Subject: Bench-standing gantry mill, 200 a year

We supply small workshops that engrave and mill aluminium, plastics and laminate. We need a three-axis gantry milling machine on its own bench, with a fixture for two trays. We expect to sell 200 a year.

Travel must be 500 mm across, 540 mm deep and 200 mm high, with the cutter reaching the table. All axes feed at 60 mm/s, in steps of 0.02 mm or finer. The spindle gives 500 W at up to 25,000 rpm and takes ER16 collets; our usual cutter is 4 mm. Allow 2 kg at the collet and 50 kg spread on the table. Cut edges should hold 0.1 mm.

Our control cabinet already exists. It drives two-phase steppers at 70 V and 2.8 A, 400 half steps a turn, and supplies 24 V and 230 V three-phase. Customers' clamps use M6 slot nuts at 50 mm pitch. If power fails, nothing may drop.

The trays lie rim down, sloping 20 degrees toward the operator, and are changed by hand without tools. Each is 193 x 243 mm and 53 mm tall, with a rim 8 mm wide and corners of 5 mm radius. The fixture must come off the table.

With everything moving, the machine must stay within 1.4 m wide, 1.2 m deep and 2.1 m high. The table should be 800 to 1,000 mm above the floor. Total mass may be 200 kg, the limit of our customers' lifts. Chips and dust fly everywhere, so the guides need protection, and greasing must not mean taking covers off.

We can pay about €7,500 each, with bench and fixture but without the cabinet. Your shop builds linear motion equipment, so you know the work. No single tool may cost more than €8,000, and two fitters must be able to assemble the machine without scraping.

# The design

**What the cutter asks of the frame**

At 25,000 rpm, 500 W is 500 / (2π x 417) = 0.19 N m. On a 4 mm cutter that is 0.19 / 0.002 = 95 N at the edge. This sizes guides and frame. The table carries 500 N.

**Fitting 540 mm of travel into 1.2 m**

| Choice | Taken | Alternative | Why it loses |
|---|---|---|---|
| Depth axis | Gantry runs along a fixed table | Moving table | Even a 540 table sweeps 1,080; two 8 mm end plates and a 142 mm drive in line make 1,238 |
| Height axis | The whole vertical body rides up and down | Fixed body, sliding spindle | The body would have to end above 200 mm work, with the spindle hung that far below it |
| Depth drive | One screw in the middle | A screw at each side | A second screw, motor and driver; the cabinet drives three axes |
| Guides | Ground shafts, open ball bushes | Profiled rails | Stiffer, but dearer and less tolerant of their seats |
| Screw lead | 5 mm | 10 mm | 10 / 400 = 0.025 mm a step, too coarse |

The uprights pass outside the table and meet a 240 x 20 cross member under it. The middle screw pulls on that member. A 95 N cut 252 mm off centre turns the gantry with 24 N m. Over a bush spacing of 178 mm, shared by four bushes at each end, that is 34 N a bush.

**Three axes from one set of pieces**

Every axis has four 12 mm shafts on two carriers, and two carriages with four bushes each. One carriage and one carrier section serve all three. A set screw closes each bush until its play is gone, so nothing is scraped.

Each 16 x 5 ball screw is driven directly through a jaw coupling. Two angular-contact bearings hold it at the motor, and the far bearing floats. Full feed is 60 / 5 = 12 turns a second, or 720 rpm. I take 0.8 N m from the 1.8 N m stepper there, which gives 2π x 0.8 x 0.9 / 0.005 = 900 N.

| Axis | Estimated moving mass, with 2 kg tool load | Cut, weight and 1 m/s², before friction and the screw's inertia | Motor gives |
|---|---|---|---|
| X, across | 26 kg | 121 N | 900 N |
| Y, depth | 64 kg | 159 N | 900 N |
| Z, height | 17 kg | 279 N | 900 N |

Unpowered, Z's 167 N puts at most 167 x 0.005 / 2π = 0.13 N m on its screw. A spring-applied 0.5 N m brake holds it.

The X bushes take the most from a cut, with the tip 395 mm below the beam's middle. They sit 36 and 64 mm from that middle, so the outer ones take 95 x 395 x 64 / 21,568 + 12 = 123 N from the cut. A slow feed that jams can push with the motor's full 1.8 N m, or about 2,000 N, and would make that about 2,600 N, far above their static rating. This stays open: before release the drives need less current at every feed, or couplings that slip, to keep a jam within that rating. Otherwise the guides must be heavier.

**A beam that resists twist**

The cut twists the beam. A solid plate 174 x 22 would have a torsion constant of only 0.57 million mm⁴. I add 35 mm behind the rails, with three closed cells, for an estimated 2.0 million. With 285 mm free on each side of the carriage, the tip moves 95 x 395² x 142 / (26,000 x 2.0 million) = 0.04 mm.

The two carriage plates are 8 mm steel, three times as stiff as aluminium of that thickness. Thicker plates would push the tool further forward.

**A table of three panels**

Three 250 mm panels make a table 750 x 850, with M6 slots at 50 mm. Even a solid 20 mm table would sag 500 x 850³ / (48 x 70,000 x 0.5 million) = 0.18 mm under a central 500 N. Box beams 130 x 50 under both seams bring that to an estimated 0.06 mm between the end plates.

**The spindle**

Two 25 x 42 x 9 angular-contact bearings sit back to back at the nose, and a sprung bearing at the tail lets the shaft grow. A 95 N side load at the tip puts 95 x 232 / 151 = 146 N on the nose pair. The pair and its locknut come off over the nose, so the rotor cage stays on the shaft. The stator is shrunk into the housing, and a shaft fan cools it. A milled lid covers the 230 V terminals on the housing's front, which could be touched without it. Only a key opens its two screws, and toothed washers under their heads earth it.

**Two trays at 20 degrees**

A 12 mm plate on two steel wedges has 5 mm deep grooves, 9 mm wide round the rims, with finger bays and drains to the front. The right nest has a shorter island and two pads. Side toggle clamps press each tray's outer edge, and a middle one presses both inner edges. All three bars close 48 mm above the plate, where the tray tops lie. Four studs in the table slots hold the fixture, whose plate starts 53 mm behind the table's front edge. If it stood 16 mm further forward, the front 16 mm of each tray's top would be out of the cutter's reach. The side guards' sloping fronts start far enough back for the shut clamp handles; 16 mm further forward, the left one would clear its handle by less than 3 mm.

**Materials and processes at 200 a year**

Twelve extrusion dies of our own do most of the work, because saws and drill jigs then replace much of the milling. An upright milled from plate would start as a blank of 279 x 590 x 46 mm, or 20 kg. A die-casting tool would break the €8,000 limit. Sand casting needs only patterns.

| Pieces | Material | Process, and what it asks |
|---|---|---|
| Table, bed beams, axis bases, carriers, carriages, covers, cross member, motor housings, bench frame | 6063-T6 | Sawn extrusion; screw ports in the section, 0.4 mm stock on the table's and carriages' milled faces |
| Uprights | A356 | Sand cast; 1° draft outside, 1.5° in the pocket, inner face milled |
| End plates, stop posts, spindle and fixture plates | 6061-T6 | Laser cut; bores, nests and threads added |
| Webs, Y pads, pressure bars | 6061-T6 | Sawn bar, drilled |
| Nut blocks, motor flanges, bearing holders, nose cap, inlet box, terminal lid | 6061-T6 | Milled |
| Bearing flanges, tail shield, knob | 6061-T6 | Turned; bearing seats bored true to their spigots |
| Carriage plates, wedges | S235 | Laser cut; dowel seats milled |
| Threaded strips, risers | S235 | Sawn bar, tapped |
| Spindle housing | 6063-T6 | Extruded, bored to 52 |
| Spindle shaft | 42CrMo4 | Turned, taper hardened, seats ground |
| Caps, cable tray, brackets | 5052-H32 | Laser cut, some bent |
| Guards / deck | Acrylic / phenolic laminate | Laser cut / routed |
| Socket boxes, cable saddles | Acetal | Milled |
| Mount pads, gasket | NBR | Cut from strip and sheet |

Bought: steppers, brake, ball screws, shafts, bushes, bearings, couplings, spindle motor, switches, toggle clamps, energy chains and connectors.

**Chips, grease and cables**

X and Z are closed units. Pairs of rubber lips seal their slots and part round the carriage webs. The table shields Y from above. Chips that fall past its long edges would still reach the shafts, so the side guards hang 54 mm below the panels, to 3 mm above the cross member. Grease nipples are reached through plugged holes in the covers and open holes in the rear plate.

Cables for X, Z and spindle run from an inlet box through a chain beside the bed. Those for Z and the spindle go on through a second chain behind the beam. Both chains bend at 60 mm, against 7 mm cables. Y's motor stands still and is plugged in directly.

**Building and servicing it**

1. Build the bench. Assemble the bed upside down, with its guides, screw and cross member.
2. Build the X and Z units separately.
3. Set the uprights on their dowels. Each pair meets a hole and a slot, so the gantry is located without fitting.
4. Set the bed on its rubber pads. Hang the head on two dowels and drive its four screws.
5. Fit chains, cables and fixture; test limits, brake and earth.

The head comes off by the same four screws once its cables and the chain's end are freed.

**Check against the brief**

| Target | Verdict |
|---|---|
| Travel 500 x 540 x 200 | Met with the fixture off and each switch set to trip 1.5 mm before its buffer: 501 x 541 x 201, cutter to the table |
| 60 mm/s, 0.02 mm steps | Step met at 0.0125 mm; speed to be tested, as it rests on 0.8 N m at 720 rpm |
| 500 W, 25,000 rpm, ER16 | Ratings met; bearing temperature to be tested |
| 50 kg on table, 2 kg at collet | Z drive and brake carry the 2 kg by calculation; table sag, estimated at 0.06 mm, to be tested |
| Edges within 0.1 mm | Missed at a full 95 N cut: beam twist takes 0.04, and the 4 mm cutter, 18 mm out of its collet, bends 95 x 18³ / (3 x 210,000 x 12.6) = 0.07 even without flutes, together 0.11. A lighter finishing cut has to be worked out, with the give of guides and uprights, and then tested |
| Cabinet, M6 slots | Met for the 2.8 A two-phase motors, the 24 V brake and M6 slots at 50 mm. The spindle takes 230 V three-phase, but at 25,000 rpm it needs at least 25,000 / 60 = 417 Hz; whether the cabinet gives that, and can run the enclosure's door lock, is to be checked |
| Nothing drops | Met by calculation; brake to be tested |
| Trays at 20°, no tools | Holding met: nests of 194 x 244 for trays of 193 x 243, and hand clamps rated 900 N each against a 95 N cut. The fixture comes off by four nuts; machining limits below |
| 1.4 x 1.2 x 2.1 m | Met without the enclosure: 1.26 x 1.04 x 1.90 |
| Table height | Met: 900 mm |
| 200 kg | First estimate 150 kg; the pieces add up to nearer 170, without the enclosure. To be weighed with it |
| Guides protected, greasing | Greasing met on every axis; lips of X and Z to be tested in dust; Y is shielded from above and, by the side guards, from the sides, but open from below: rising dust has to be tested |
| Tool limit, no scraping | No scraping; assembly by two fitters to be tried; tools not costed, so each die and pattern needs a quote before release |
| €7,500 | Not costed: parts, labour and enclosure have to be priced first. Shared guide pieces, shafts, the single Y screw and sand castings serve it |

Weak spots:

- With the fixture on, X and Z have their full strokes only when the head is behind it. The travel limits allow them over the last 55 mm of Y.
- The cutter hangs 67 mm below the Z body. Over the slope that leaves about 19 mm above the tray tops, less than the shut clamps need, so tool paths must go round them.
- Guarding is missed: the side guards do not enclose the moving gantry, so the machine needs a safety assessment before sale. It also needs a polycarbonate enclosure whose door stays locked until spindle and feeds stand still. That must fit the brief's outer size and the 30 kg left and keep the rear plate's grease holes within reach, and it adds to the price.

**Gantry still open**

The model that follows does not yet show the enclosure, and this holds up its release.

design.py (build123d, millimetres) builds the pieces and their assembly, and ends with product, the parts list, where each made piece names the folder of its shop programs. Part 1 of 5:

FILE: design.py
"""Three-axis moving-gantry CNC mill on its bench, with a square spindle and a tilted two-pocket fixture."""
import math
from collections import defaultdict
from functools import cache, wraps

from build123d import *


# ---------------------------------------------------------------- bench
CELL = 40                                           # grid of the bench profiles
BENCH_SLOT, BENCH_LIP, BENCH_SLOT_DEPTH = 8.2, 4.5, 12.6
BENCH_LEFT, BENCH_RIGHT, BENCH_FRONT, BENCH_BACK, BENCH_TOP = -710, 490, 30, 870, 782
FOOT_H = 50                                         # levelling feet
LEG_L = BENCH_TOP - FOOT_H
LONG_RAIL_L = BENCH_RIGHT - BENCH_LEFT - 4 * CELL
SHORT_RAIL_L = BENCH_BACK - BENCH_FRONT - 4 * CELL
BEARER_L = BENCH_BACK - BENCH_FRONT - 2 * CELL      # rail under the left mounts
DECK_T, DECK_SIDE, DECK_END = 8, 30, 12             # thickness and overhangs
DECK_TOP = BENCH_TOP + DECK_T
DECK_SCREW_X = (BENCH_LEFT + CELL / 2, BENCH_RIGHT - CELL / 2)
DECK_LEG_Y, DECK_RAIL_Y = (BENCH_FRONT + 1.5 * CELL, BENCH_BACK - 1.5 * CELL), (430, 680)
MOUNT_X, MOUNT_Y, MOUNT_W, TAB_T, PAD_T, TAB_PITCH = 480, (148, 718), 44, 3, 10, 24

# ---------------------------------------------------------------- bed
PITCH = 50                                          # of all T-slots in table, beam and head
TABLE_Z, PANEL_W, PANEL_T, TABLE_L = 900, 250, 20, 850
TABLE_W, TABLE_SCREW_DROP = 3 * PANEL_W, 15
TABLE_SLOT = (6.5, 3.5, 10.5, 9.5)                  # mouth, lip, width, depth: T-slot for M6 slot nuts
STRIP_SLOT = (6.5, 2.5, 10.5, 9)                    # T-slot for strips and nuts 10 x 6
STRIP_W, STRIP_T = 10, 6
TABLE_GATE_L = 28                                   # the slots are widened at the rear to take nuts
BED_BEAM_X, BED_BEAM_W, BED_BEAM_H, BED_BEAM_WALL = 150, 130, 50, 3     # box beams under the table's two seams
BED_FLANGE_W, BED_FLANGE_T, BED_SCREW_V = 170, 4, 75
END_W, END_H, END_T, END_R = 924, 98, 8, 12
SIDE_RAIL_X, SIDE_RAIL_W, SIDE_RAIL_H = 450, 22, 50
MOUNT_REACH, PAD_HOLE = MOUNT_X - SIDE_RAIL_X + SIDE_RAIL_W / 2, 17
SIDE_RAIL_Z = DECK_TOP + PAD_T + TAB_T
END_HOLE_Z = (815, 840, 865, 890)                   # the lower two hold the side rails
GUARD_T, GUARD_H, GUARD_DROP, GUARD_SCREW_H = 5, 192, 54, 9     # the guards hang to 3 above the cross member
GUARD_SCREW_U = (65, 305, 545, 785)
GUARD_HOLE, GUARD_SHOULDER_D, GUARD_THREAD_L = 6, 5, 6      # shoulder screws seat on the table, and leave the sheet room to grow
BASE_EARTH, GUN_HOLE = (-420, 830), 18              # earth screw and holes for the grease gun in the rear plate
CODE_PLATE, CODE_PLATE_AT, LABEL_T = (58, 38), (-99, 849), 0.5

# ---------------------------------------------------------------- feed units: v across (X), w out of the slotted back (Y), u along (Z)
UNIT_W, UNIT_D, COVER_T = 180, 75, 3
BASE_W, BASE_H, TROUGH_W, TROUGH_FLOOR = UNIT_W - 2 * COVER_T, 22, 44, 14   # inside of the base profile
BACK_SLOT_V = (-75, -25, 25, 75)
NUT_GATE_L = 42                                     # widened top of the head's slots
BASE_PORTS = [(s * v, 15.5) for s in (-1, 1) for v in (63, 80)]
BASE_DOWELS = [(s * 29, 15.5) for s in (-1, 1)]
BEAM_DEPTH, BEAM_WALL = 35, 3                       # closed cells behind the beam
BEAM_PORTS = BASE_PORTS + [(s * 80, -26) for s in (-1, 1)]
SHOULDER_H, LEAD_CHAMBER_V, LEAD_HOLE_U, LEAD_HOLE_D = 1.5, 71.5, 6, 5      # datum edges of the rails, and the way of the far switch's leads
SIDE_PORTS, CENTRE_PORTS = [(83.5, 30), (83.5, 69.5)], [(-27, 69.5), (27, 69.5)]
COVER_PORTS = [(s * v, w) for s in (-1, 1) for v, w in SIDE_PORTS] + CENTRE_PORTS
GROOVE_PITCH = 12.5
RAIL_V, LIP_GAP, LIP_W = 50, 22, 72                 # middle and width of the two sealed slots, and the w of their lips
X_L, Z_L, Z_END_T = 780, 500, 6
# guides
SHAFT_D, SHAFT_V, SHAFT_W, GUIDE_END = 12, 14, 43, 13
CARRIER_W, CARRIER_T = 48, 4
SHAFT_SCREW_HOLE, SHAFT_SCREW_SEAT = 4.8, 4.4       # ISO 273 coarse, DIN 974: the screws float to the pitch of the bought shafts
BUSH_D, BUSH_L, BUSH_GAP, BUSH_OPEN = 22, 32, 7.5, 78   # open linear ball bearing LME12-OP
SHAFT_WAY_D = SHAFT_D + 2
CARRIAGE_L, CARRIAGE_W, CARRIAGE_LOW, CARRIAGE_TOP = 210, 58, 35, 59
WEB_SCREW_U, WEB_DOWEL_U, WEB_T, WEB_H, WEB_L, WEB_FOOT_U, WEB_FOOT_T = 97, 82, 12, 18, 218, (-68, -25, 25, 68), 3
WING_SCREW_V, WING_SCREW_U, WING_W, WING_T, WING_SINK = 26, 9, 68, 6, 3
GALLERY_W, NUT_GREASE_D, METERING_D, NIPPLE_THREAD, NIPPLE_REACH, PLUG_HOLE = 54, 3, 1, 6, 38, 8   # grease ways
FEED_W, FEED_D = 44, 7                              # cross hole that leads the metered grease to both shafts
O_RING, O_RING_SEAT = (5, 1.5), (8.4, 0.7)
POST_T, POST_TOP, POST_SEAT, SWITCH_W, SWITCH_L = 10, 65, 54, 57, 22
BUFFER_H, BUFFER_COLLAR, BUFFER_GAP, SWITCH_GAP = 6, 2, 1, 1.5      # a stalled motor squeezes a buffer by 1.1: the switch lies further back
STRIKER_T, STRIKER_LOW, STRIKER_TOP, STRIKER_SCREWS = 2, 50.5, 63, [(-25, 55.5), (25, 55.5)]
# screw drives
SCREW_W, SCREW_D, LEAD, JOURNAL_D, COUPLING_SEAT_D = 40, 16, 5, 10, 8
NUT_D, NUT_L, NUT_FLANGE_D, NUT_FLATS, NUT_FLANGE_T, NUT_PCD = 28, 32, 48, 40, 10, 38   # ball nut SFU1605
BLOCK_L, BLOCK_W, BLOCK_LOW, BLOCK_CHAMFER = 38, 41, -21, 3
NUT_HOLES = [(NUT_PCD / 2 * math.cos(a), NUT_PCD / 2 * math.sin(a)) for a in map(math.radians, range(45, 360, 90))]
BEARING_D, BEARING_B, SHOULDER_D = 26, 8, 22        # 6000 and 7000, and the bore of the shoulder that bears on an outer ring
HOLDER_L, HOLDER_W, HOLDER_T, HOLDER_PITCH, SIGHT_D, END_PLAY = 60, 32, 12, 45, 20, 1
CUP_D, CUP_L, CUP_RIM_D, CUP_RIM_T, CUP_RECESS, CUP_SHIM_T = 34, 18, 44, 2, 2.5, 2
SEAT_FIT = 0.01                                     # m5 under a pressed inner ring
EAR_L, EAR_T, FLANGE_FLOOR, EAR_HOLES = 92, 5, 6, [(v, w) for v in (-39.5, 39.5) for w in (-20, 20)]
TOWER_W, TOWER_R, MOTOR_S, WIRE_V, WIRE_WAY_V, WIRE_WAY_D = 56.8, 4, 41, -28.5, -29.5, 12
GROMMET_D, GROMMET_BORE = 10, 8
COUPLING_S, COUPLING_D, HUB_L, CLAMP_SCREW_R = 8, 25, 10, 8.3
MOTOR_W, MOTOR_L, MOTOR_PITCH, PILOT_D, MOTOR_SHAFT_D, MOTOR_FLANGE_T = 56.4, 76, 47.14, 38.1, 6.35, 5   # NEMA 23
MOTOR_BACK, SHAFT_FLAT = MOTOR_S + MOTOR_L, 2.6
CAP_HOLES, BOARD_HOLES, MOTOR_EARTH = [(17, 17), (-17, -17)], [(17, -17), (-17, 17)], (9.5, -21.5)
BRAKE_D, BRAKE_L, BRAKE_HOLES = 38, 30, [(-15.5, 0), (15.5, 0)]
BOARD_W, BOARD_T, BOARD_R, BOARD_DROP, BOARD_SHAFT_HOLE, CAP_SCREW_WAY = 54, 1.6, 3, 22, 9, 7.6
PILLAR_DROP, PILLAR_FLATS, PILLAR_WAY = 15, 7, 8.5  # the earth pillar reaches through the board
HEADER_PITCH, HEADERS = 2.5, {"socket": (21, 0), "motor": (0, 14), "brake": (0, -15), "near": (-16, 6), "far": (-16, -6)}
# motor housings
HOUSING_W, HOUSING_R, HOUSING_WALL, CAP_T, SHORT_DRIVE, LONG_DRIVE = 66, 7, 2, 2, 142, 182
BOX_W, BOX_L, BOX_DROP, SOCKET_PITCH, SOCKET_T, SOCKET_HOLE = 33, 39, 20, 25, 2, 18
KNOB_D, KNOB_HUB_D, KNOB_H, KNOB_HUB_H, KNOB_LIFT, KNOB_SCREW_H = 30, 22, 28, 14, 2, 7

# ---------------------------------------------------------------- gantry
GANTRY_Y, BEAM_BACK, BEAM_Z = 348, 460, 1293
Y_RAIL_X, Y_SCREW_Z = 275, 848
MEMBER_W, MEMBER_T, Y_PAD_W, Y_PAD_T = 240, 20, 60, 20      # cross member under the table
MEMBER_TOP = TABLE_Z - PANEL_T - (CARRIAGE_TOP - BASE_H) - Y_PAD_T
MEMBER_PORTS, MEMBER_DOWELS = (-80, -30, 30, 80), (-112, 112)
UPRIGHT_T, UPRIGHT_TOE, UPRIGHT_FRONT, UPRIGHT_BACK = 46, 218, 378, 475
UPRIGHT_SOLE, UPRIGHT_KNEE, UPRIGHT_NECK, UPRIGHT_TOP = 797, 887, 1198, 1387
HAUNCH = 22                                         # the head reaches so much further back, over the beam's cells
STRUT_W, REAR_POST_W, WINDOW_SILL = 62, 50, 895
UPRIGHT_WALL, UPRIGHT_FLOOR, UPRIGHT_SEAT, DRAFT = 6, 10, 16, 1.5  # pocket in the outer side
OUTER_DRAFT = 1
MEMBER_SEAT, DRIVE_SINK = 8, 2                       # machined seats for the lower screws and the X drive
DOWEL_D, DOWEL_L, DOWEL_OUT, SHORT_DOWEL_L = 5, 20, 7, 14
DOWEL_SEAT, DOWEL_SLOT_L = DOWEL_OUT + 0.5, 7       # each pair of dowels meets a hole and a slot

# ---------------------------------------------------------------- head
HEAD_X, HEAD_Z, Z_SLIDE_Z = -199, 1158, 1333
PLATE_T, X_PLATE_H, Z_PLATE_W, SLIDE_PLATE_L, PLATE_SINK = 8, 175, 160, 214, 5.2
JOIN_X = 70                                         # the two plates are screwed and pinned together beside their webs
HEAD_Y = BEAM_BACK - 2 * (CARRIAGE_TOP + WEB_H + PLATE_T)
X_RANGE, Y_RANGE, Z_RANGE = (-252 - HEAD_X, 252 - HEAD_X), (-187, 357), (-187, 17)   # buffer to buffer; the switches trip 1.5 before
SPINDLE_PLATE_W, SPINDLE_PLATE_H, SPINDLE_PLATE_SCREW_Z = 178, 187, (30, 157)
SPINDLE_Z, SPINDLE_W, SPINDLE_FRONT, SPINDLE_BACK, SPINDLE_H, GRILLE_T = 1177, 60, 37, 48, 174, 2
SPINDLE_Y = HEAD_Y - PLATE_T - SPINDLE_BACK
SPINDLE_FEET = [(x, z) for x in (-22, 22) for z in (55, 135)]
NOSE_D, NOSE_L, NOSE_FLANGE_T, NOSE_PITCH = 58, 30, 8, 48
# inside of the spindle
STATOR_D, ROTOR_D, ROTOR_SEAT_D, STATOR_Z, STATOR_L, WINDING_L = 52, 27.4, 16, 40, 70, 18
EXTRUDED_BORE, STATOR_SCREW_Z, NOSE_SHIM_T, RING_PLAY, FAN_KNURL = STATOR_D - 0.8, 56, 0.5, 0.2, 0.1
NOSE_BEARING, TAIL_BEARING, TAIL_Z = (25, 42, 9), (12, 28, 8), 136
COLLAR_D, COLLAR_TOP, LOCK_THREAD, LOCK_PITCH, LOCKNUT_D, LOCKNUT_H, SEAL_GAP = 29, 9, 22, 1.5, 35, 10, 0.25
SHIELD_TOP, TAIL_PLAY, WAVE_T, TAIL_COVER_D, TAIL_COVER_T, TAIL_COVER_PCD = 152, 0.5, 1, 46, 2, 38
SHIELD_W, SHIELD_PITCH, SPIGOT_PLAY = 54, 43, 0.03
RING_D, RING_T, RING_BORE, BAFFLE_D, BAFFLE_TOP = 55, 2, 36, 39, 20
FAN_FLOOR, FAN_ROOM_W, FAN_ROOM_R, FAN_Z, FAN_H, FAN_SEAT_D = 146, 55, 5.5, 155, 13, 10
DUCT_W, DUCT_FROM, DUCT_TO = 30, 30, 44
HEAD_SOCKET, CUP_ROOM, CORE_WAY, CORE_WAY_D, CORE_R = (30, 20), (16, 7), (24.5, 18.5), 8, 23    # (y, z) on the left side
GRILLE_HOLES = [(s * x, y) for s in (-1, 1) for x, y in ((12, -32), (24, 41))]
SHAFT_NOSE, COLLET_THREAD, COLLET_D, COLLET_DRILL, COLLET_ANGLE, CUTTER_D, CUTTER_TIP = -64, 19, 16, 10.5, 8, 4, -92   # ER16 to ISO 15488, mini nut
COLLET_HEAD_D, COLLET_L, COLLET_OUT, COLLET_NUT_L = 17, 27.5, 10, 18
NECK_D, NECK_Z, SPANNER_FLATS, SPANNER_Z = 20, -51, 17, (-49, -37)
TERMINAL_W, TERMINAL_H, TERMINAL_T, GASKET_T, GASKET_RIM = 60, 68, 1, 3, 6
LID_H, LID_WALL = 24.5, 3                           # of the terminal box
STRIP_AT, STRIP_PITCH, EARTH_AT, LEAD_HOLE_AT, LID_SCREWS = (-2, 7), 9, (-14, -18), (4, -15), [(23, 27), (-23, -27)]
RATING_PLATE, RATING_Z, RIVET_D, RIVET_L, RIVET_HOLE = (50, 36), 152, 2, 5, 2.4
RATING_RIVETS = tuple((a * 22, b * 15) for a in (-1, 1) for b in (-1, 1))

# ---------------------------------------------------------------- cable supports
CABLE_D, CABLE_PITCH, SADDLE_W, SADDLE_PITCH, SADDLE_H = 7, 8, 12, 34, 10
SADDLE_NOTCH, SADDLE_GRIP = 3 * CABLE_PITCH, CABLE_D - 0.6
UPRIGHT_SADDLE_Z, CLIP_Z, CLIP_REACH, CLIP_T = 1000, (110, 400), 9, 0.8
HOUSING_CLIP_S, HOUSING_CLIP_LEAN = 120, 45         # the Z cable's loop swings out to the left, past the edges of top plate and carriage plate
CHAIN_W, CHAIN_H, CHAIN_SIDE, CHAIN_FLOOR, CHAIN_R, LINK, CHAIN_SCREW_PITCH = 38, 17, 4, 3.5, 60, 25, 18    # energy chain 30 x 10 inside
CHAIN_RISE = 2 * CHAIN_R
Y_CHAIN, Y_CHAIN_X, Y_CHAIN_FIXED = (20, -110), -535, 665   # links, and how far the moving end lies ahead of the fixed one
X_CHAIN, X_CHAIN_Y, X_CHAIN_FIXED = (19, HEAD_X), 525, 20
TROUGH_SECTION, TROUGH_FRONT, TROUGH_L, TROUGH_SCREW_Y = (50, 25, 3), 630, 320, 810
DRIVER_W, DRIVER_L, DRIVER_RISE, DRIVER_T, DRIVER_SCREW_H = 170, 82, 34, 3, 22
BRACKET_T, BRACKET_Z, BRACKET_X, BRACKET_W, BRACKET_RISE, BRACKET_SCREW_Z, BRACKET_PITCH, BRACKET_SADDLE_X = 4, 1390, -10, 80, 36, 1416, 30, -42
TRAY_T, TRAY_L, TRAY_RISE, TRAY_LIP, TRAY_SCREW_X, TRAY_SADDLE_X, SUPPORT_BACK = 2, 680, 28, 12, (-280, 0, 280), (-305, -60), 555
EDGE_STRIP_L, EDGE_STRIP_LEG, EDGE_STRIP_T, EDGE_STRIP_NIP = 40, 8, 1.2, 0.1     # on the tray's end, where the cables come up
INLET_Y, INLET_W, INLET_L, INLET_H, INLET_WALL, INLET_FLOOR, INLET_R = 510, 90, 120, 46, 6, 8, 8     # closed box on the deck for the cabinet's three plugs
INLET_SOCKET_PITCH, INLET_SOCKET_Z, GLAND_PITCH, GLAND_Z, INLET_FEET = 36, 27, 20, 18, [(0, -40), (0, 40)]
INLET_EARTH, INLET_BOND, INLET_LID_SCREWS = (-10, 22), (30, 22), [(a * 40.5, b * 55.5) for a in (-1, 1) for b in (-1, 1)]

# ---------------------------------------------------------------- fixture
FIXTURE_W, FIXTURE_L, FIXTURE_T, FIXTURE_TILT, FIXTURE_Y, FIXTURE_Z = 602, 276, 12, 20, 61, 930
NEST_X, NEST_W, NEST_FRONT, NEST_BACK, NEST_DEPTH, NEST_GROOVE, NEST_R = 127, 194, 5, 249, 5, 9, 3.5
BAY_W, BAY_BACK, TONGUE_W, TONGUE_BACK, DRAIN_X, DRAIN_W = 130, 264, 116, 41, 71, 7.5
SHORT_ISLAND_BACK, NEST_PAD, NEST_PAD_X, NEST_PAD_B = 220, (15, 10), 69, 233     # right nest
WEDGE_X, WEDGE_T, WEDGE_FRONT, WEDGE_BACK, WEDGE_HEEL, TOE_H = 250, 25, 25, 346, 316, 14
WEDGE_STUD_Y, WEDGE_SCREW_B, WEDGE_DOWEL_B = (38, 333), (13, 245), (32, 225)
RISER_X, RISER_B, RISER_W, RISER_H, RISER_PITCH, MIDDLE_CLAMP_B = 281, 105, 40, 48, 22, 182
# toggle clamp: pivots of arm (A), handle on arm (B), link on handle (C) and link on base (D), shut
PIVOT_A, PIVOT_B, PIVOT_C, PIVOT_D = Vector(0, 24), Vector(1, 38), Vector(14, 26), Vector(26, 18)
CLAMP_MIDDLE, CLAMP_PITCH, CLAMP_FOOT_T, CLAMP_OPEN, CLAMP_SPINDLE, ARM_H = 13, 28, 2.5, 82, -52, 15
BAR_W, SIDE_BAR_L, MIDDLE_BAR_L, JAM_NUT_H = 12, 60, 84, 2.5

# ---------------------------------------------------------------- threads and holes
THREAD_PITCH = {3: 0.5, 4: 0.7, 5: 0.8, 6: 1, 8: 1.25, 12: 1.75}
TAP_DRILL = {3: 2.5, 4: 3.3, 5: 4.2, 6: 5, 8: 6.8, 12: 10.2}
CLEARANCE = {3: 3.4, 4: 4.5, 5: 5.5, 6: 6.6, 8: 9}
HEAD_BORE = {4: 8, 5: 10, 6: 11}
SINK = 2.24                                         # ISO 10642 head over thread diameter
LEAD_IN, PIN_LEAD_IN, SHRINK_FIT, SKIM = 0.5, 0.3, 0.06, 0.4       # SKIM: stock on extruded faces that are milled
UP, DOWN, RIGHT, LEFT, BACK, FRONT = (0, 0, 1), (0, 0, -1), (1, 0, 0), (-1, 0, 0), (0, 1, 0), (0, -1, 0)
HANG, STAND = (Align.CENTER, Align.CENTER, Align.MAX), (Align.CENTER, Align.CENTER, Align.MIN)
BOTH = (-1, 1)
open_holes = []


def piece(make):
    """Builds a piece once, and keeps the table of its holes with it for the programs."""
    @cache
    @wraps(make)
    def built(*sizes):
        open_holes.append([])
        part = make(*sizes)
        part.holes = open_holes.pop()
        return part
    return built


def square(pitch):
    return [(a * pitch / 2, b * pitch / 2) for a in BOTH for b in BOTH]


def on(z, points):
    return [(x, y, z) for x, y in points]


def holes(points, way, d, depth, through=False, mouth=0, counterbore=None, **kind):
    """Holes from the points along the way, with a 90 degree mouth or a counterbore (diameter, depth)."""
    with Locations(*[Plane(p, z_dir=-Vector(way)) for p in points]):
        if "tap" in kind:
            Cylinder(kind["tap"] / 2, kind["thread"], align=HANG, mode=Mode.SUBTRACT)
        if depth > kind.get("thread", 0) and not kind.get("port"):
            Cylinder(d / 2, depth, align=HANG, mode=Mode.SUBTRACT)
        if mouth:
            Cone(d / 2, mouth / 2, (mouth - d) / 2, align=HANG, mode=Mode.SUBTRACT)
        if counterbore:
            Cylinder(counterbore[0] / 2, counterbore[1], align=HANG, mode=Mode.SUBTRACT)
        if kind.get("point"):
            with Locations((0, 0, -depth)):
                Cone(0, d / 2, 0.3 * d, align=HANG, mode=Mode.SUBTRACT)
    open_holes[-1].append(dict(at=[tuple(Vector(p)) for p in points], way=tuple(Vector(way)), d=d, depth=depth, through=through, mouth=mouth, counterbore=counterbore, **kind))


def drilled(points, way, d, depth, through=True):
    holes(points, way, d, depth, through)


def countersunk(points, way, m, depth):
    holes(points, way, CLEARANCE[m], depth, True, mouth=SINK * m)


def counterbored(points, way, m, depth, seat):
    holes(points, way, CLEARANCE[m], depth, True, counterbore=(HEAD_BORE[m], seat))


def tapped(points, way, m, thread, through=False, port=False, pitch=None, **kind):
    """Threads of that length; a port is an extruded hole that only needs the tap."""
    core = m - pitch if pitch else TAP_DRILL[m]
    pitch = pitch or THREAD_PITCH[m]
    holes(points, way, core, thread if through else thread + math.ceil(4 * pitch) / 2, through, tap=m, thread=thread, pitch=pitch, port=port, **kind)


def reamed(points, way, d, depth, through=False, point=False):
    """H7 holes, drilled from the solid, with a lead-in; point: they end in a twist drill's cone."""
    holes(points, way, d, depth, through, mouth=d + 2 * PIN_LEAD_IN, ream=True, point=point)


def dowel_seats(points, way, depth, through=False, **kind):
    """For two dowels: a reamed hole that places the piece, and a slot in line with it that only keeps it from turning."""
    first, second = map(Vector, points)
    face, mouth = Plane(second, second - first, way), DOWEL_D + 2 * PIN_LEAD_IN
    holes([first], way, DOWEL_D, depth, through, mouth, ream=not kind.get("drilled"), **kind)
    with BuildSketch(face) as rim:
        SlotOverall(DOWEL_SLOT_L + 2 * PIN_LEAD_IN, mouth)
    with BuildSketch(face.offset(PIN_LEAD_IN)) as slot:
        SlotOverall(DOWEL_SLOT_L, DOWEL_D)
    loft([rim.sketch, slot.sketch], ruled=True, mode=Mode.SUBTRACT)
    if depth > PIN_LEAD_IN:
        extrude(slot.sketch, depth - PIN_LEAD_IN, way, mode=Mode.SUBTRACT)
    open_holes[-1].append({**open_holes[-1][-1], "at": [tuple(second)], "ream": False, "slot": DOWEL_SLOT_L, "along": tuple(face.x_dir)})


def bored(points, way, d, depth, through=False):
    """H7 seats with a lead-in."""
    holes(points, way, d, depth, through, mouth=d + 2 * LEAD_IN, bore=True)


def t_slots(places, mouth, lip, width, depth):
    """T-slots at (x, y, angle); at angle 0 they open toward +Y."""
    half = [(mouth / 2, 0), (mouth / 2, -lip), (width / 2, -lip), (width / 2, -depth)]
    with Locations(*[Pos(x, y) * Rot(Z=angle) for x, y, angle in places]):
        Polygon(*mirrored(half), align=None, mode=Mode.SUBTRACT)


def skimmed(slot):
    """A T-slot as it is extruded in a face that will be milled."""
    mouth, lip, width, depth = slot
    return mouth, lip + SKIM, width, depth + SKIM


def slot_gates(plane, places, length, slot):
    """Takes the lips off T-slots over that length from their ends, so that nuts drop in."""
    _, lip, width, _ = slot
    with BuildSketch(plane) as gates:
        with Locations(*places):
            SlotOverall(2 * length, width, rotation=90)
    extrude(gates.sketch, lip, both=True, mode=Mode.SUBTRACT)


def grooves(places, width=1, depth=0.4):
    """Fine V lines of a profile at (x, y, angle)."""
    with Locations(*[Pos(x, y) * Rot(Z=angle) for x, y, angle in places]):
        Polygon((width / 2, 0), (-width / 2, 0), (0, -depth), align=None, mode=Mode.SUBTRACT)


def mirrored(half):
    return half + [(-x, y) for x, y in reversed(half)]


def patch(x0, x1, y0, y1, radius=0, mode=Mode.ADD):
    with Locations(((x0 + x1) / 2, (y0 + y1) / 2)):
        if radius:
            RectangleRounded(abs(x1 - x0), abs(y1 - y0), radius, mode=mode)
        else:
            Rectangle(abs(x1 - x0), abs(y1 - y0), mode=mode)


def void(x0, x1, y0, y1, radius=1):
    patch(x0, x1, y0, y1, radius, Mode.SUBTRACT)


def circles(points, d, mode=Mode.SUBTRACT):
    with Locations(*points):
        Circle(d / 2, mode=mode)


def turned(profile, mode=Mode.ADD):
    """Revolves (diameter, z) points about Z."""
    with BuildSketch(Plane.XZ) as half:
        Polygon(*[(d / 2, z) for d, z in profile], align=None)
    revolve(half.sketch, Axis.Z, mode=mode)


# ================================================================ bench
def bench_section(across, high):
    """Slot-8 profile of so many cells."""
    cells = [((i - (across - 1) / 2) * CELL, (j - (high - 1) / 2) * CELL) for i in range(across) for j in range(high)]
    edge = CELL / 2
    slot = [(BENCH_SLOT / 2, edge), (BENCH_SLOT / 2, edge - BENCH_LIP), (10, edge - BENCH_LIP), (10, 11.8), (5.6, edge - BENCH_SLOT_DEPTH)]
    wide = 9 if across == 2 else 13.5
    chamber = [(wide, edge), (wide, wide + 1.8), (5.6, edge - BENCH_SLOT_DEPTH)]
    with BuildSketch() as section:
        RectangleRounded(across * CELL, high * CELL, 4)
        for x, y in cells:
            for angle, (dx, dy) in zip((0, 90, 180, 270), ((0, 1), (-1, 0), (0, -1), (1, 0))):
                inner = (x + dx * CELL, y + dy * CELL) in cells
                with Locations(Pos(x, y) * Rot(Z=angle)):
                    Polygon(*mirrored(chamber if inner else slot), align=None, mode=Mode.SUBTRACT)
        circles(cells, TAP_DRILL[8])
        with Locations(*[(a * (across * edge - 5), b * (high * edge - 5)) for a in BOTH for b in BOTH]):
            RectangleRounded(5.5, 5.5, 1.5, mode=Mode.SUBTRACT)
        if across == 2:
            circles([(0, 0)], TAP_DRILL[12])
    return section.sketch


RAIL_CORES, KEY_HOLE, BEARER_U = [(0, s * CELL / 2) for s in BOTH], 6.5, -MOUNT_X - BENCH_LEFT - 2 * CELL


@piece
def make_leg():
    levels = [LEG_L - CELL / 2, LEG_L - 1.5 * CELL]
    with BuildPart() as leg:
        extrude(bench_section(2, 2), LEG_L)
        tapped([(0, 0, 0)], UP, 12, 36, port=True)
        tapped(on(LEG_L, [(-CELL / 2, CELL / 2), (CELL / 2, -CELL / 2)]), DOWN, 8, 16, port=True)
        reach = 2 * (CELL - BENCH_SLOT_DEPTH)       # key holes for the rails' screws
        drilled([(-reach / 2, -CELL / 2, z) for z in levels], RIGHT, KEY_HOLE, reach)
        drilled([(-CELL / 2, -reach / 2, z) for z in levels], BACK, KEY_HOLE, reach)
    return leg.part


@piece
def make_bench_rail(length, bearer_at=0):
    with BuildPart() as rail:
        extrude(bench_section(1, 2), length)
        if bearer_at:                               # key holes for the bearer's screws
            drilled([(BENCH_SLOT_DEPTH - CELL / 2, y, bearer_at) for _, y in RAIL_CORES], RIGHT, KEY_HOLE, CELL - 2 * BENCH_SLOT_DEPTH)
        tapped(on(0, RAIL_CORES), UP, 8, 19, port=True)
        tapped(on(length, RAIL_CORES), DOWN, 8, 19, port=True)
    return rail.part


@piece
def make_deck():
    with BuildPart() as deck:
        with BuildSketch():
            patch(BENCH_LEFT - DECK_SIDE, BENCH_RIGHT + DECK_SIDE, BENCH_FRONT - DECK_END, BENCH_BACK + DECK_END, 6)
        extrude(amount=DECK_T)
        countersunk([(x, y, DECK_T) for x in DECK_SCREW_X for y in DECK_LEG_Y + DECK_RAIL_Y], DOWN, 8, DECK_T)
        countersunk([(s * MOUNT_X, y, 0) for s in BOTH for y in MOUNT_Y], UP, 8, DECK_T)
        under_chain = [(z, Y_CHAIN_FIXED + x) for x, z in chain_screws()] + [(x, INLET_Y + y) for x, y in INLET_FEET]
        tapped([(Y_CHAIN_X + x, y, DECK_T) for x, y in under_chain], DOWN, 5, DECK_T, through=True)
        tapped([(Y_CHAIN_X, TROUGH_SCREW_Y, DECK_T)], DOWN, 4, DECK_T, through=True)
    return deck.part


def mount_outline(hole):
    with BuildSketch() as outline:
        patch(-MOUNT_REACH, 0, -MOUNT_W / 2, MOUNT_W / 2)
        Circle(MOUNT_W / 2)
        Circle(hole / 2, mode=Mode.SUBTRACT)
    return outline.sketch


@piece
def make_mount_tab():
    with BuildPart() as tab:
        extrude(mount_outline(CLEARANCE[8]), TAB_T)
        holes([(SIDE_RAIL_X - MOUNT_X, s * TAB_PITCH / 2, 0) for s in BOTH], UP, CLEARANCE[4], TAB_T, True, mouth=SINK * 4)
    return tab.part


@piece
def make_mount_pad():
    with BuildPart() as pad:
        extrude(mount_outline(PAD_HOLE), PAD_T)
    return pad.part


# ================================================================ bed
PANEL_PORTS = [(k * PITCH, PANEL_T - TABLE_SCREW_DROP) for k in range(-2, 3)]


def panel_section():
    ribs = [(k + 0.5) * PITCH for k in range(-2, 2)]
    with BuildSketch() as section:
        patch(-PANEL_W / 2, PANEL_W / 2, -SKIM, PANEL_T + SKIM, 1)
        t_slots([(x, PANEL_T + SKIM, 0) for x, _ in PANEL_PORTS], *skimmed(TABLE_SLOT))
        t_slots([(x, -SKIM, 180) for x in ribs], *skimmed(STRIP_SLOT))      # underside and chambers
        with Locations(*[(x, 0) for x in ribs]):
            Polygon(*mirrored([(17.5, 17), (17.5, 2.5), (7.5, 2.5), (7.5, 11.5)]), align=None, mode=Mode.SUBTRACT)
        for s in BOTH:
            void(s * 107.5, s * (PANEL_W / 2 - 6), 2.5, 17)
        circles(PANEL_PORTS, TAP_DRILL[6])
    return section.sketch


@piece
def make_table_panel():
    """Milled flat on both sides; its rear end is at Z = 0."""
    with BuildPart() as panel:
        extrude(panel_section(), TABLE_L)
        Box(2 * PANEL_W, PANEL_T, TABLE_L, align=(Align.CENTER, Align.MIN, Align.MIN), mode=Mode.INTERSECT)
        slot_gates(Plane.XZ.offset(-PANEL_T), [(x, 0) for x, _ in PANEL_PORTS], TABLE_GATE_L, TABLE_SLOT)
        tapped(on(0, PANEL_PORTS), UP, 6, 15, port=True)
        tapped(on(TABLE_L, PANEL_PORTS), DOWN, 6, 15, port=True)
        for s in BOTH:
            tapped([(s * PANEL_W / 2, GUARD_SCREW_H, u) for u in GUARD_SCREW_U], (-s, 0, 0), 4, 6, through=True)
    return panel.part


def bed_beam_section():
    inner, rib = BED_BEAM_W / 2 - BED_BEAM_WALL, PITCH / 2
    with BuildSketch() as section:
        patch(-BED_FLANGE_W / 2, BED_FLANGE_W / 2, 0, BED_FLANGE_T, 1)
        patch(-BED_BEAM_W / 2, BED_BEAM_W / 2, 0, BED_BEAM_H, 2)
        for a, b in ((-inner, -rib - BED_BEAM_WALL), (-rib, rib), (rib + BED_BEAM_WALL, inner)):
            void(a, b, BED_BEAM_WALL, BED_BEAM_H - BED_BEAM_WALL, 2)
    return section.sketch


@piece
def make_bed_beam():
    """Screwed to two panels along their seam, it ties them together and carries the work and the gantry's rail."""
    with BuildPart() as beam:
        extrude(Pos(Z=GUIDE_END) * bed_beam_section(), Y_SLIDE.guide_l)
        drilled([(s * BED_SCREW_V, BED_FLANGE_T, u) for s in BOTH for u in Y_SLIDE.carrier_screws], FRONT, CLEARANCE[5], BED_FLANGE_T)
    return beam.part


TABLE_SCREWS = [(k * PITCH, TABLE_Z - TABLE_SCREW_DROP) for k in range(-7, 8) if k]
SIDE_RAIL_SCREWS = [(s * SIDE_RAIL_X, z) for s in BOTH for z in END_HOLE_Z[:2]]


def end_plate():
    """What front and rear plate share; Y is the height above the floor."""
    with BuildSketch() as outline:
        patch(-END_W / 2, END_W / 2, TABLE_Z - END_H, TABLE_Z, END_R)
    extrude(outline.sketch, END_T)
    drilled(on(END_T, TABLE_SCREWS + [(s * SIDE_RAIL_X, z) for s in BOTH for z in END_HOLE_Z]), DOWN, CLEARANCE[6], END_T)


def drive_seat(face, wall):
    """Pilot bore, wire hole and threads for a motor flange; face: its plane, on the screw's axis."""
    at, way = face.from_local_coords, -face.z_dir
    bored([face.origin], way, CUP_D, wall, through=True)
    drilled([at((WIRE_V, 0))], way, GROMMET_D, wall)
    tapped([at(p) for p in EAR_HOLES], way, 4, min(wall, 9), through=wall < 9)


@piece
def make_front_plate():
    with BuildPart() as plate:
        end_plate()
        drilled([(0, Y_SCREW_Z, END_T)], DOWN, SIGHT_D, END_T)
        drilled([(s * HOLDER_PITCH / 2, Y_SCREW_Z, END_T) for s in BOTH], DOWN, CLEARANCE[6], END_T)
    return plate.part


@piece
def make_rear_plate():
    with BuildPart() as plate:
        end_plate()
        drive_seat(Plane((0, Y_SCREW_Z, END_T), RIGHT, UP), END_T)
        rail, nut = Y_RAIL_X + CARRIAGE_W / 2 + NIPPLE_REACH, BLOCK_W / 2 - O_RING_SEAT[1] + NIPPLE_REACH
        nipples = [(s * rail, TABLE_Z - PANEL_T + BASE_H - GALLERY_W) for s in BOTH] + [(-nut, Y_SCREW_Z - NUT_GALLERY)]
        drilled(on(END_T, nipples), DOWN, GUN_HOLE, END_T)
        tapped([(-BASE_EARTH[0], BASE_EARTH[1], END_T)], DOWN, 4, END_T, through=True)
    return plate.part


SIDE_RAIL_PORTS = [(0, z - SIDE_RAIL_Z) for z in END_HOLE_Z[:2]]


def side_rail_section():
    with BuildSketch() as section:
        patch(-SIDE_RAIL_W / 2, SIDE_RAIL_W / 2, 0, SIDE_RAIL_H, 1.5)
        t_slots([(0, SIDE_RAIL_H, 0)], 6.5, 2.5, 12, 7)
        void(-8, 8, 18, 31, 2)                      # chambers
        circles(SIDE_RAIL_PORTS, TAP_DRILL[6])
    return section.sketch


@piece
def make_side_rail():
    with BuildPart() as rail:
        extrude(side_rail_section(), TABLE_L)
        tapped(on(0, SIDE_RAIL_PORTS), UP, 6, 15, port=True)
        tapped(on(TABLE_L, SIDE_RAIL_PORTS), DOWN, 6, 15, port=True)
        tapped([(0, 0, y - END_T + s * TAB_PITCH / 2) for y in MOUNT_Y for s in BOTH], BACK, 4, 10, through=True)
    return rail.part


def guard(top):
    """A guard along the table's edge, with a sloping front and an apron that keeps chips off the Y shafts; top: its upper corners from front to back."""
    with BuildSketch() as outline:
        Polygon((2, -GUARD_DROP), (TABLE_L - 2, -GUARD_DROP), *reversed(top), (28, PANEL_T), (2, PANEL_T), align=None)
        fillet(outline.vertices().filter_by(lambda v: v.Y > PANEL_T + 1), 4)
        circles([(u, GUARD_SCREW_H) for u in GUARD_SCREW_U], GUARD_HOLE)
    extrude(outline.sketch, GUARD_T)


@piece
def make_left_guard():
    with BuildPart() as sheet:
        guard([(184, GUARD_H + 6), (200, 158), (250, 70), (400, 45), (600, 45), (682, 68), (768, 130), (808, 160), (808, PANEL_T), (TABLE_L - 2, PANEL_T)])
    return sheet.part


@piece
def make_right_guard():
    with BuildPart() as sheet:
        guard([(184, GUARD_H), (808, GUARD_H), (808, PANEL_T), (TABLE_L - 2, PANEL_T)])
    return sheet.part


@piece
def make_label(width, height, rivets=()):
    with BuildPart() as label:
        with BuildSketch():
            RectangleRounded(width, height, 1.5)
            if rivets:
                circles(rivets, RIVET_HOLE)
        extrude(amount=LABEL_T)
    return label.part


# ================================================================ guides
class Slide:
    """One feed axis: its clear length, where the carriage stands, its travel along u and the wall that carries the motor."""

    def __init__(self, name, length, at, travel, wall, rail_v=RAIL_V, screw_w=SCREW_W, side=-1, drive=SHORT_DRIVE):
        self.name, self.length, self.at, self.wall, self.rail_v, self.screw_w, self.side, self.drive = name, length, at, wall, rail_v, screw_w, side, drive
        reach = CARRIAGE_L / 2 + STRIKER_T + BUFFER_H
        heads = (at + min(travel) - reach, at + max(travel) + reach)
        self.posts = (heads[0] - BUFFER_GAP - POST_T / 2, heads[1] + BUFFER_GAP + POST_T / 2)
        self.buffer_studs = (round(heads[0]), round(length - heads[1]))
        self.guide_l = length - 2 * GUIDE_END
        bays = 6 if length > Z_L else 4
        self.carrier_screws = [round(self.posts[0] + k * (self.posts[1] - self.posts[0]) / bays) for k in range(bays + 1)]
        self.shaft_screws = [round(GUIDE_END + 30 + k * (self.guide_l - 60) / bays) for k in range(bays + 1)]


X_SLIDE = Slide("X", X_L, X_L / 2 - HEAD_X, [-t for t in X_RANGE], UPRIGHT_T - DRIVE_SINK)
Y_SLIDE = Slide("Y", TABLE_L, GANTRY_Y - END_T, Y_RANGE, END_T, Y_RAIL_X, TABLE_Z - PANEL_T + BASE_H - Y_SCREW_Z, 1)
Z_SLIDE = Slide("Z", Z_L, Z_SLIDE_Z - HEAD_Z, [-t for t in Z_RANGE], Z_END_T, drive=LONG_DRIVE)
SHAFTS = [(s * SHAFT_V, SHAFT_W) for s in BOTH]


def carrier_section(stock=0):
    """With so much stock in the cradles and on the foot's edges, which are milled together."""
    with BuildSketch() as section:
        patch(-CARRIER_W / 2 - stock, CARRIER_W / 2 + stock, BASE_H, BASE_H + CARRIER_T, stock)
        with Locations(*[(x, 0) for x, _ in SHAFTS]):
            Polygon(*mirrored([(5, BASE_H + CARRIER_T), (3.3, SHAFT_W - 7), (3.3, SHAFT_W - 4)]), align=None)
        circles(SHAFTS, SHAFT_D - 2 * stock)
    return section.sketch


@piece
def make_carrier(slide):
    with BuildPart() as carrier:
        extrude(Pos(Z=GUIDE_END) * carrier_section(), slide.guide_l)
        drilled([(0, BASE_H, u) for u in slide.carrier_screws], BACK, CLEARANCE[5], CARRIER_T)
        holes([(x, BASE_H, u) for x, _ in SHAFTS for u in slide.shaft_screws], BACK, SHAFT_SCREW_HOLE, SHAFT_W - BASE_H - 5, True, counterbore=(HEAD_BORE[4], SHAFT_SCREW_SEAT))
    return carrier.part


@piece
def make_guide_shaft(slide):
    with BuildPart() as shaft:
        with Locations((0, 0, GUIDE_END)):
            Cylinder(SHAFT_D / 2, slide.guide_l, align=STAND)
        chamfer(shaft.edges().filter_by(GeomType.CIRCLE), 1)
        tapped([(0, -SHAFT_D / 2, u) for u in slide.shaft_screws], BACK, 4, 6.5)
    return shaft.part


@piece
def make_threaded_strip(slide):
    with BuildPart() as strip:
        with Locations((0, 0, GUIDE_END)):
            Box(STRIP_W, STRIP_T, slide.guide_l, align=STAND)
        tapped([(0, STRIP_T / 2, u) for u in slide.carrier_screws], FRONT, 5, STRIP_T, through=True)
    return strip.part


def bush_opening(at):
    flare = 12 * math.tan(math.radians(BUSH_OPEN / 2))
    with Locations(*at):
        Polygon(*mirrored([(BUSH_GAP / 2, 0), (BUSH_GAP / 2, -4.7), (BUSH_GAP / 2 + flare, -16.7)]), align=None, mode=Mode.SUBTRACT)


def carriage_section():
    with BuildSketch() as section:
        patch(-CARRIAGE_W / 2, CARRIAGE_W / 2, CARRIAGE_LOW, CARRIAGE_TOP + SKIM, 1)
        circles(SHAFTS, SHAFT_WAY_D)
        bush_opening(SHAFTS)
    return section.sketch


BUSH_U = [s * (CARRIAGE_L - BUSH_L) / 2 for s in BOTH]


@piece
def make_carriage():
    """A set screw from the side holds each open bearing, and closes it until it runs without play."""
    with BuildPart() as carriage:
        extrude(carriage_section(), CARRIAGE_L / 2, both=True)
        split(bisect_by=Plane.ZX.offset(CARRIAGE_TOP), keep=Keep.BOTTOM)
        for s in BOTH:
            bored(on(s * CARRIAGE_L / 2, SHAFTS), (0, 0, -s), BUSH_D, BUSH_L)
            tapped(on(s * CARRIAGE_L / 2, STRIKER_SCREWS), (0, 0, -s), 3, 7.5)
            tapped([(s * CARRIAGE_W / 2, SHAFT_W, u) for u in BUSH_U], (-s, 0, 0), 4, CARRIAGE_W / 2 - SHAFT_V - BUSH_D / 2 + 0.5, through=True)
            tapped([(s * CARRIAGE_W / 2, GALLERY_W, 0)], (-s, 0, 0), 5, NIPPLE_THREAD)
            drilled([(s * CARRIAGE_W / 2, GALLERY_W, 0)], (-s, 0, 0), TAP_DRILL[5], CARRIAGE_W / 2)
        drilled([(-CARRIAGE_W / 2, FEED_W, 0)], RIGHT, FEED_D, CARRIAGE_W / 2 + SHAFT_V)
        # One fine hole throttles the shafts' grease, so that the gallery keeps pressure for nut and far carriage; the web or pad shuts its mouth
        drilled([(0, CARRIAGE_TOP, 0)], FRONT, METERING_D, CARRIAGE_TOP - FEED_W - FEED_D / 2 + 0.2, through=False)
        tapped([(0, CARRIAGE_TOP, s * WEB_SCREW_U) for s in BOTH], FRONT, 5, 11.5)
        tapped([(0, CARRIAGE_TOP, u) for u in WEB_FOOT_U], FRONT, 4, 10.5)
        tapped([(WING_SCREW_V - RAIL_V, CARRIAGE_TOP, s * WING_SCREW_U) for s in BOTH], FRONT, 5, 11.5)
        dowel_seats([(0, CARRIAGE_TOP, s * WEB_DOWEL_U) for s in BOTH], FRONT, DOWEL_SEAT)
    return carriage.part


@piece
def make_striker():
    """Steel for the switch to sense and the buffer to meet; its notch clears the web's point."""
    with BuildPart() as striker:
        with BuildSketch():
            patch(-CARRIAGE_W / 2, CARRIAGE_W / 2, STRIKER_LOW, STRIKER_TOP, 1.5)
            void(1 - WEB_T / 2, WEB_T / 2 - 1, CARRIAGE_TOP - 0.5, UNIT_D)
            circles(STRIKER_SCREWS, CLEARANCE[3])
        extrude(amount=STRIKER_T)
    return striker.part


def post_outline():
    stem, head = SHAFT_V - SHAFT_D / 2 - 1, SHAFT_W + SHAFT_D / 2 + 1
    with BuildSketch() as outline:
        Polygon(*mirrored([(stem, BASE_H + CARRIER_T), (stem, head), (22, head), (22, POST_TOP), (7, POST_TOP), (7, POST_SEAT)]), align=None)
        fillet(outline.vertices().filter_by(lambda v: abs(v.X) < 8 and abs(v.Y - head) < 0.1), stem)
        fillet(outline.vertices().filter_by(lambda v: abs(v.Y - POST_SEAT) < 0.1), 2.6)
    return outline.sketch


@piece
def make_stop_post():
    """It only places switch and buffer: the buffer's stud passes its load on to the end wall."""
    with BuildPart() as post:
        extrude(post_outline(), POST_T / 2, both=True)
        drilled([(-SHAFT_V, SWITCH_W, POST_T / 2)], DOWN, 8.4, POST_T)
        tapped([(SHAFT_V, SWITCH_W, POST_T / 2)], DOWN, 6, POST_T, through=True)
        drilled([(0, POST_SEAT, 0)], FRONT, CLEARANCE[5], POST_SEAT - BASE_H - CARRIER_T)
    return post.part


def web_outline():
    """Its pointed ends part the sealing lips."""
    with BuildSketch() as outline:
        Polygon(*mirrored([(WEB_L / 2 - 8, -WEB_T / 2), (WEB_L / 2, -1), (WEB_L / 2, 1), (WEB_L / 2 - 8, WEB_T / 2)]), align=None)
    return outline.sketch

@piece
def make_web():
    with BuildPart() as web:
        extrude(web_outline(), WEB_H)
        tapped([(k * WEB_SCREW_U, 0, WEB_H) for k in (-1, 0, 1)], DOWN, 5, 11)
        reamed([(s * WEB_DOWEL_U, 0, WEB_H) for s in BOTH], DOWN, DOWEL_D, WEB_H, through=True)
        counterbored([(u, 0, WEB_H) for u in WEB_FOOT_U], DOWN, 4, WEB_H, WEB_H - WEB_FOOT_T)
    return web.part


@piece
def make_y_pad():
    with BuildPart() as pad:
        Box(CARRIAGE_L, Y_PAD_W, Y_PAD_T, align=STAND)
        drilled([(s * WEB_SCREW_U, 0, Y_PAD_T) for s in BOTH], DOWN, CLEARANCE[5], Y_PAD_T)
    return pad.part


# ================================================================ screw drives
WING_TOP, NUT_GALLERY = CARRIAGE_TOP + WING_T - SCREW_W, GALLERY_W - SCREW_W
WING_SCREWS = [(a * WING_SCREW_V, b * WING_SCREW_U) for a in BOTH for b in BOTH]


def nut_block_outline():
    with BuildSketch() as outline:
        Polygon(*mirrored([(BLOCK_W / 2, BLOCK_LOW), (BLOCK_W / 2, WING_TOP - WING_T), (WING_W / 2, WING_TOP - WING_T), (WING_W / 2, WING_TOP)]), align=None)
        chamfer(outline.vertices().group_by(Axis.Y)[0], BLOCK_CHAMFER)
    return outline.sketch


@piece
def make_nut_block():
    """It floats on its screws until they are tightened; its gallery, of the nipple's tap drill, grazes the bore over the nut's grease hole."""
    seat_d, seat = O_RING_SEAT
    with BuildPart() as block:
        extrude(nut_block_outline(), BLOCK_L / 2, both=True)
        bored([(0, 0, BLOCK_L / 2)], DOWN, NUT_D, BLOCK_L, through=True)
        tapped(on(BLOCK_L / 2, NUT_HOLES), DOWN, 5, 11.5)
        counterbored([(v, WING_TOP, u) for v, u in WING_SCREWS], FRONT, 5, WING_T, WING_SINK)
        for s in BOTH:
            holes([(s * BLOCK_W / 2, NUT_GALLERY, 0)], (-s, 0, 0), seat_d, seat, flat=True)
            tapped([(s * (BLOCK_W / 2 - seat), NUT_GALLERY, 0)], (-s, 0, 0), 5, NIPPLE_THREAD + 0.5, spot=False, drilled=True)
            drilled([(s * BLOCK_W / 2, NUT_GALLERY, 0)], (-s, 0, 0), TAP_DRILL[5], BLOCK_W / 2)
    return block.part


@piece
def make_bearing_holder():
    """The floating bearing has its end play both ways, between the wall and the lip."""
    with BuildPart() as holder:
        with BuildSketch():
            RectangleRounded(HOLDER_L, HOLDER_W, 6)
        extrude(amount=HOLDER_T)
        drilled([(0, 0, 0)], UP, SHOULDER_D, HOLDER_T)
        bored([(0, 0, 0)], UP, BEARING_D, BEARING_B + 2 * END_PLAY)
        tapped([(s * HOLDER_PITCH / 2, 0, 0) for s in BOTH], UP, 6, HOLDER_T, through=True)
    return holder.part


PAIR_TOP = CUP_RECESS - CUP_SHIM_T
CUP_SEAT = PAIR_TOP - 2 * BEARING_B
CUP_OUTSIDE = [(CUP_D - 1.03, -CUP_L), (CUP_D - 0.03, LEAD_IN - CUP_L), (CUP_D - 0.03, 0), (CUP_RIM_D - 0.04, 0), (CUP_RIM_D - 0.04, CUP_RIM_T)]
CUP_INSIDE = [(BEARING_D + 2 * LEAD_IN, CUP_RIM_T), (BEARING_D, CUP_RIM_T - LEAD_IN), (BEARING_D, CUP_SEAT), (SHOULDER_D, CUP_SEAT), (SHOULDER_D, -CUP_L)]


@piece
def make_bearing_flange():
    with BuildPart() as cup:
        turned(CUP_OUTSIDE + CUP_INSIDE)
    return cup.part


def ear_outline():
    with BuildSketch() as outline:
        RectangleRounded(EAR_L, HOUSING_W, 5)
    return outline.sketch


def tower_outline():
    with BuildSketch() as outline:
        RectangleRounded(TOWER_W, TOWER_W, TOWER_R)
        circles([(WIRE_WAY_V, 0)], WIRE_WAY_D)      # way for the switch leads
    return outline.sketch


KEY_HOLES_S = (COUPLING_S + HUB_L / 2, COUPLING_S + 2.5 * HUB_L)


@piece
def make_motor_flange():
    with BuildPart() as flange:
        extrude(ear_outline(), EAR_T)
        extrude(tower_outline(), MOTOR_S)
        drilled([(0, 0, MOTOR_S)], DOWN, SHOULDER_D, MOTOR_S)
        bored([(0, 0, MOTOR_S)], DOWN, PILOT_D, MOTOR_S - FLANGE_FLOOR)     # NEMA 23 pilot and holes
        tapped(on(MOTOR_S, square(MOTOR_PITCH)), DOWN, 4, 9)
        bored([(0, 0, 0)], UP, CUP_RIM_D, CUP_RECESS)
        drilled(on(0, EAR_HOLES), UP, CLEARANCE[4], EAR_T)
        drilled([(WIRE_V, 0, 0)], UP, GROMMET_BORE, EAR_T)
        drilled([(TOWER_W / 2, CLAMP_SCREW_R, s) for s in KEY_HOLES_S], LEFT, 6, 14)
    return flange.part


def housing_section():
    half = HOUSING_W / 2
    with BuildSketch() as section:
        RectangleRounded(HOUSING_W, HOUSING_W, HOUSING_R)
        RectangleRounded(HOUSING_W - 2 * HOUSING_WALL, HOUSING_W - 2 * HOUSING_WALL, HOUSING_R - HOUSING_WALL, mode=Mode.SUBTRACT)
        for angle in range(0, 360, 90):
            with Locations(Rot(Z=angle)):
                for s in BOTH:                      # ribs that centre it on the motor flange
                    patch(s * SOCKET_PITCH / 2 - 3, s * SOCKET_PITCH / 2 + 3, TOWER_W / 2 + 0.2, half - 1)
                grooves([(s * 9, half, 0) for s in BOTH], 1.6, 0.6)
                grooves([(x, half, 0) for x in (-18, 0, 18)], 0.8, 0.3)
    return section.sketch


HOUSING_CLIP = (-SOCKET_PITCH / 2, HOUSING_W / 2, HOUSING_CLIP_S)


@piece
def make_motor_housing(drive):
    at_rib = (HOUSING_W - TOWER_W) / 2 - 0.2
    with BuildPart() as housing:
        extrude(Pos(Z=EAR_T) * housing_section(), drive - EAR_T - CAP_T)
        drilled([(HOUSING_W / 2, 0, drive - BOX_DROP)], LEFT, SOCKET_HOLE, HOUSING_WALL)
        tapped([(HOUSING_W / 2, a, drive - BOX_DROP + b) for a, b in square(SOCKET_PITCH)], LEFT, 3, at_rib, through=True)
        if drive == LONG_DRIVE:                     # for the clip of the motor's cable
            tapped([HOUSING_CLIP], FRONT, 3, at_rib, through=True)
    return housing.part


@piece
def make_housing_cap(knob):
    with BuildPart() as cap:
        with BuildSketch():
            RectangleRounded(HOUSING_W, HOUSING_W, HOUSING_R)
            circles(CAP_HOLES, CLEARANCE[4])
            if knob:
                circles([(0, 0)], 8)
        extrude(amount=CAP_T)
    return cap.part


@piece
def make_socket_box():
    with BuildPart() as box:
        with BuildSketch():
            RectangleRounded(BOX_W, BOX_W, 3)
        extrude(amount=BOX_L)
        drilled([(0, 0, BOX_L)], DOWN, 22, BOX_L)
        drilled(on(BOX_L, square(SOCKET_PITCH)), DOWN, CLEARANCE[3], BOX_L)
    return box.part


KNOB_R, KNOB_OUTSIDE = 5, [(KNOB_HUB_D, 0), (KNOB_HUB_D, KNOB_HUB_H - 4), (KNOB_D, KNOB_HUB_H), (KNOB_D, KNOB_H)]


@piece
def make_knob():
    with BuildPart() as knob:
        turned([(0, 0), *KNOB_OUTSIDE, (0, KNOB_H)])
        fillet(knob.edges().filter_by(GeomType.CIRCLE).sort_by(Axis.Z)[-1], KNOB_R)
        reamed([(0, 0, 0)], UP, MOTOR_SHAFT_D, 16)
        tapped([(0, KNOB_HUB_D / 2, KNOB_SCREW_H)], FRONT, 4, KNOB_HUB_D / 2 - 2, through=True)
    return knob.part


@piece
def make_axis_board():
    """Gathers motor, brake and switch leads onto the socket's tail."""
    with BuildPart() as board:
        with BuildSketch():
            RectangleRounded(BOARD_W, BOARD_W, BOARD_R)
            circles(BOARD_HOLES, 3.2)
            circles(CAP_HOLES, CAP_SCREW_WAY)
            circles([MOTOR_EARTH], PILLAR_WAY)
            circles([(0, 0)], BOARD_SHAFT_HOLE)
        extrude(amount=BOARD_T)
    return board.part


# ================================================================ bodies and covers of beam and head
RAIL_SEAT = (RAIL_V - CARRIER_W / 2, RAIL_V + CARRIER_W / 2 + 1)


def base_face(depth, stock):
    """What beam and head share: the trough, and the rails' seats and shoulders with so much stock on them."""
    patch(-BASE_W / 2, BASE_W / 2, -depth, BASE_H, 1)
    for s in BOTH:
        patch(s * TROUGH_W / 2, s * (RAIL_SEAT[0] + stock), BASE_H - 1, BASE_H + SHOULDER_H)
        patch(s * RAIL_SEAT[0], s * RAIL_SEAT[1], BASE_H - 1, BASE_H + stock)
        void(s * 34.5, s * 42, 12.5, 19)
        void(s * (LEAD_CHAMBER_V - 3), s * (LEAD_CHAMBER_V + 3), 12, 19)
    void(-TROUGH_W / 2, TROUGH_W / 2, TROUGH_FLOOR, 2 * BASE_H, 2)
    t_slots([(s * RAIL_V, BASE_H + stock, 0) for s in BOTH], *(skimmed(STRIP_SLOT) if stock else STRIP_SLOT))


def z_base_section(stock=0):
    with BuildSketch() as section:
        base_face(0, stock)
        t_slots([(v, 0, 180) for v in BACK_SLOT_V], *STRIP_SLOT)
        void(-17, 17, 3, 11)
        for s in BOTH:
            void(s * 33, s * 67, 3, 10)
        circles(BASE_PORTS, TAP_DRILL[6])
    return section.sketch


def x_base_section(stock=0):
    """Three closed cells carry the head's moment in torsion."""
    back, side, rib, boss = BEAM_WALL - BEAM_DEPTH, BASE_W / 2 - BEAM_WALL, BACK_SLOT_V[2], 11.5 - BEAM_DEPTH
    inner, outer = rib - BEAM_WALL / 2, rib + BEAM_WALL / 2
    with BuildSketch() as cells:
        Polygon(*mirrored([(rib - 8, back), (rib - 8, boss), (inner, boss), (inner, TROUGH_FLOOR - BEAM_WALL)]), align=None)
        Polygon((rib + 8, back), (side - 9.5, back), (side - 9.5, boss + 3), (side, boss + 3), (side, 9), (outer, 9), (outer, boss), (rib + 8, boss), align=None)
        mirror(about=Plane.YZ)
        fillet(cells.vertices(), 2)
    with BuildSketch() as section:
        base_face(BEAM_DEPTH, stock)
        t_slots([(s * rib, -BEAM_DEPTH, 180) for s in BOTH], *STRIP_SLOT)
        add(cells.sketch, mode=Mode.SUBTRACT)
        circles(BEAM_PORTS, TAP_DRILL[6])
    return section.sketch


def lead_holes(slide):
    return [(slide.side * LEAD_CHAMBER_V, BASE_H, u) for u in (LEAD_HOLE_U, slide.length - LEAD_HOLE_U)]


def base_profile(section, ports, slide):
    extrude(section, slide.length)
    tapped(on(0, ports), UP, 6, 17, port=True)
    tapped(on(slide.length, ports), DOWN, 6, 17, port=True)
    holes(lead_holes(slide), FRONT, LEAD_HOLE_D, 4, True, mouth=LEAD_HOLE_D + 2 * PIN_LEAD_IN)
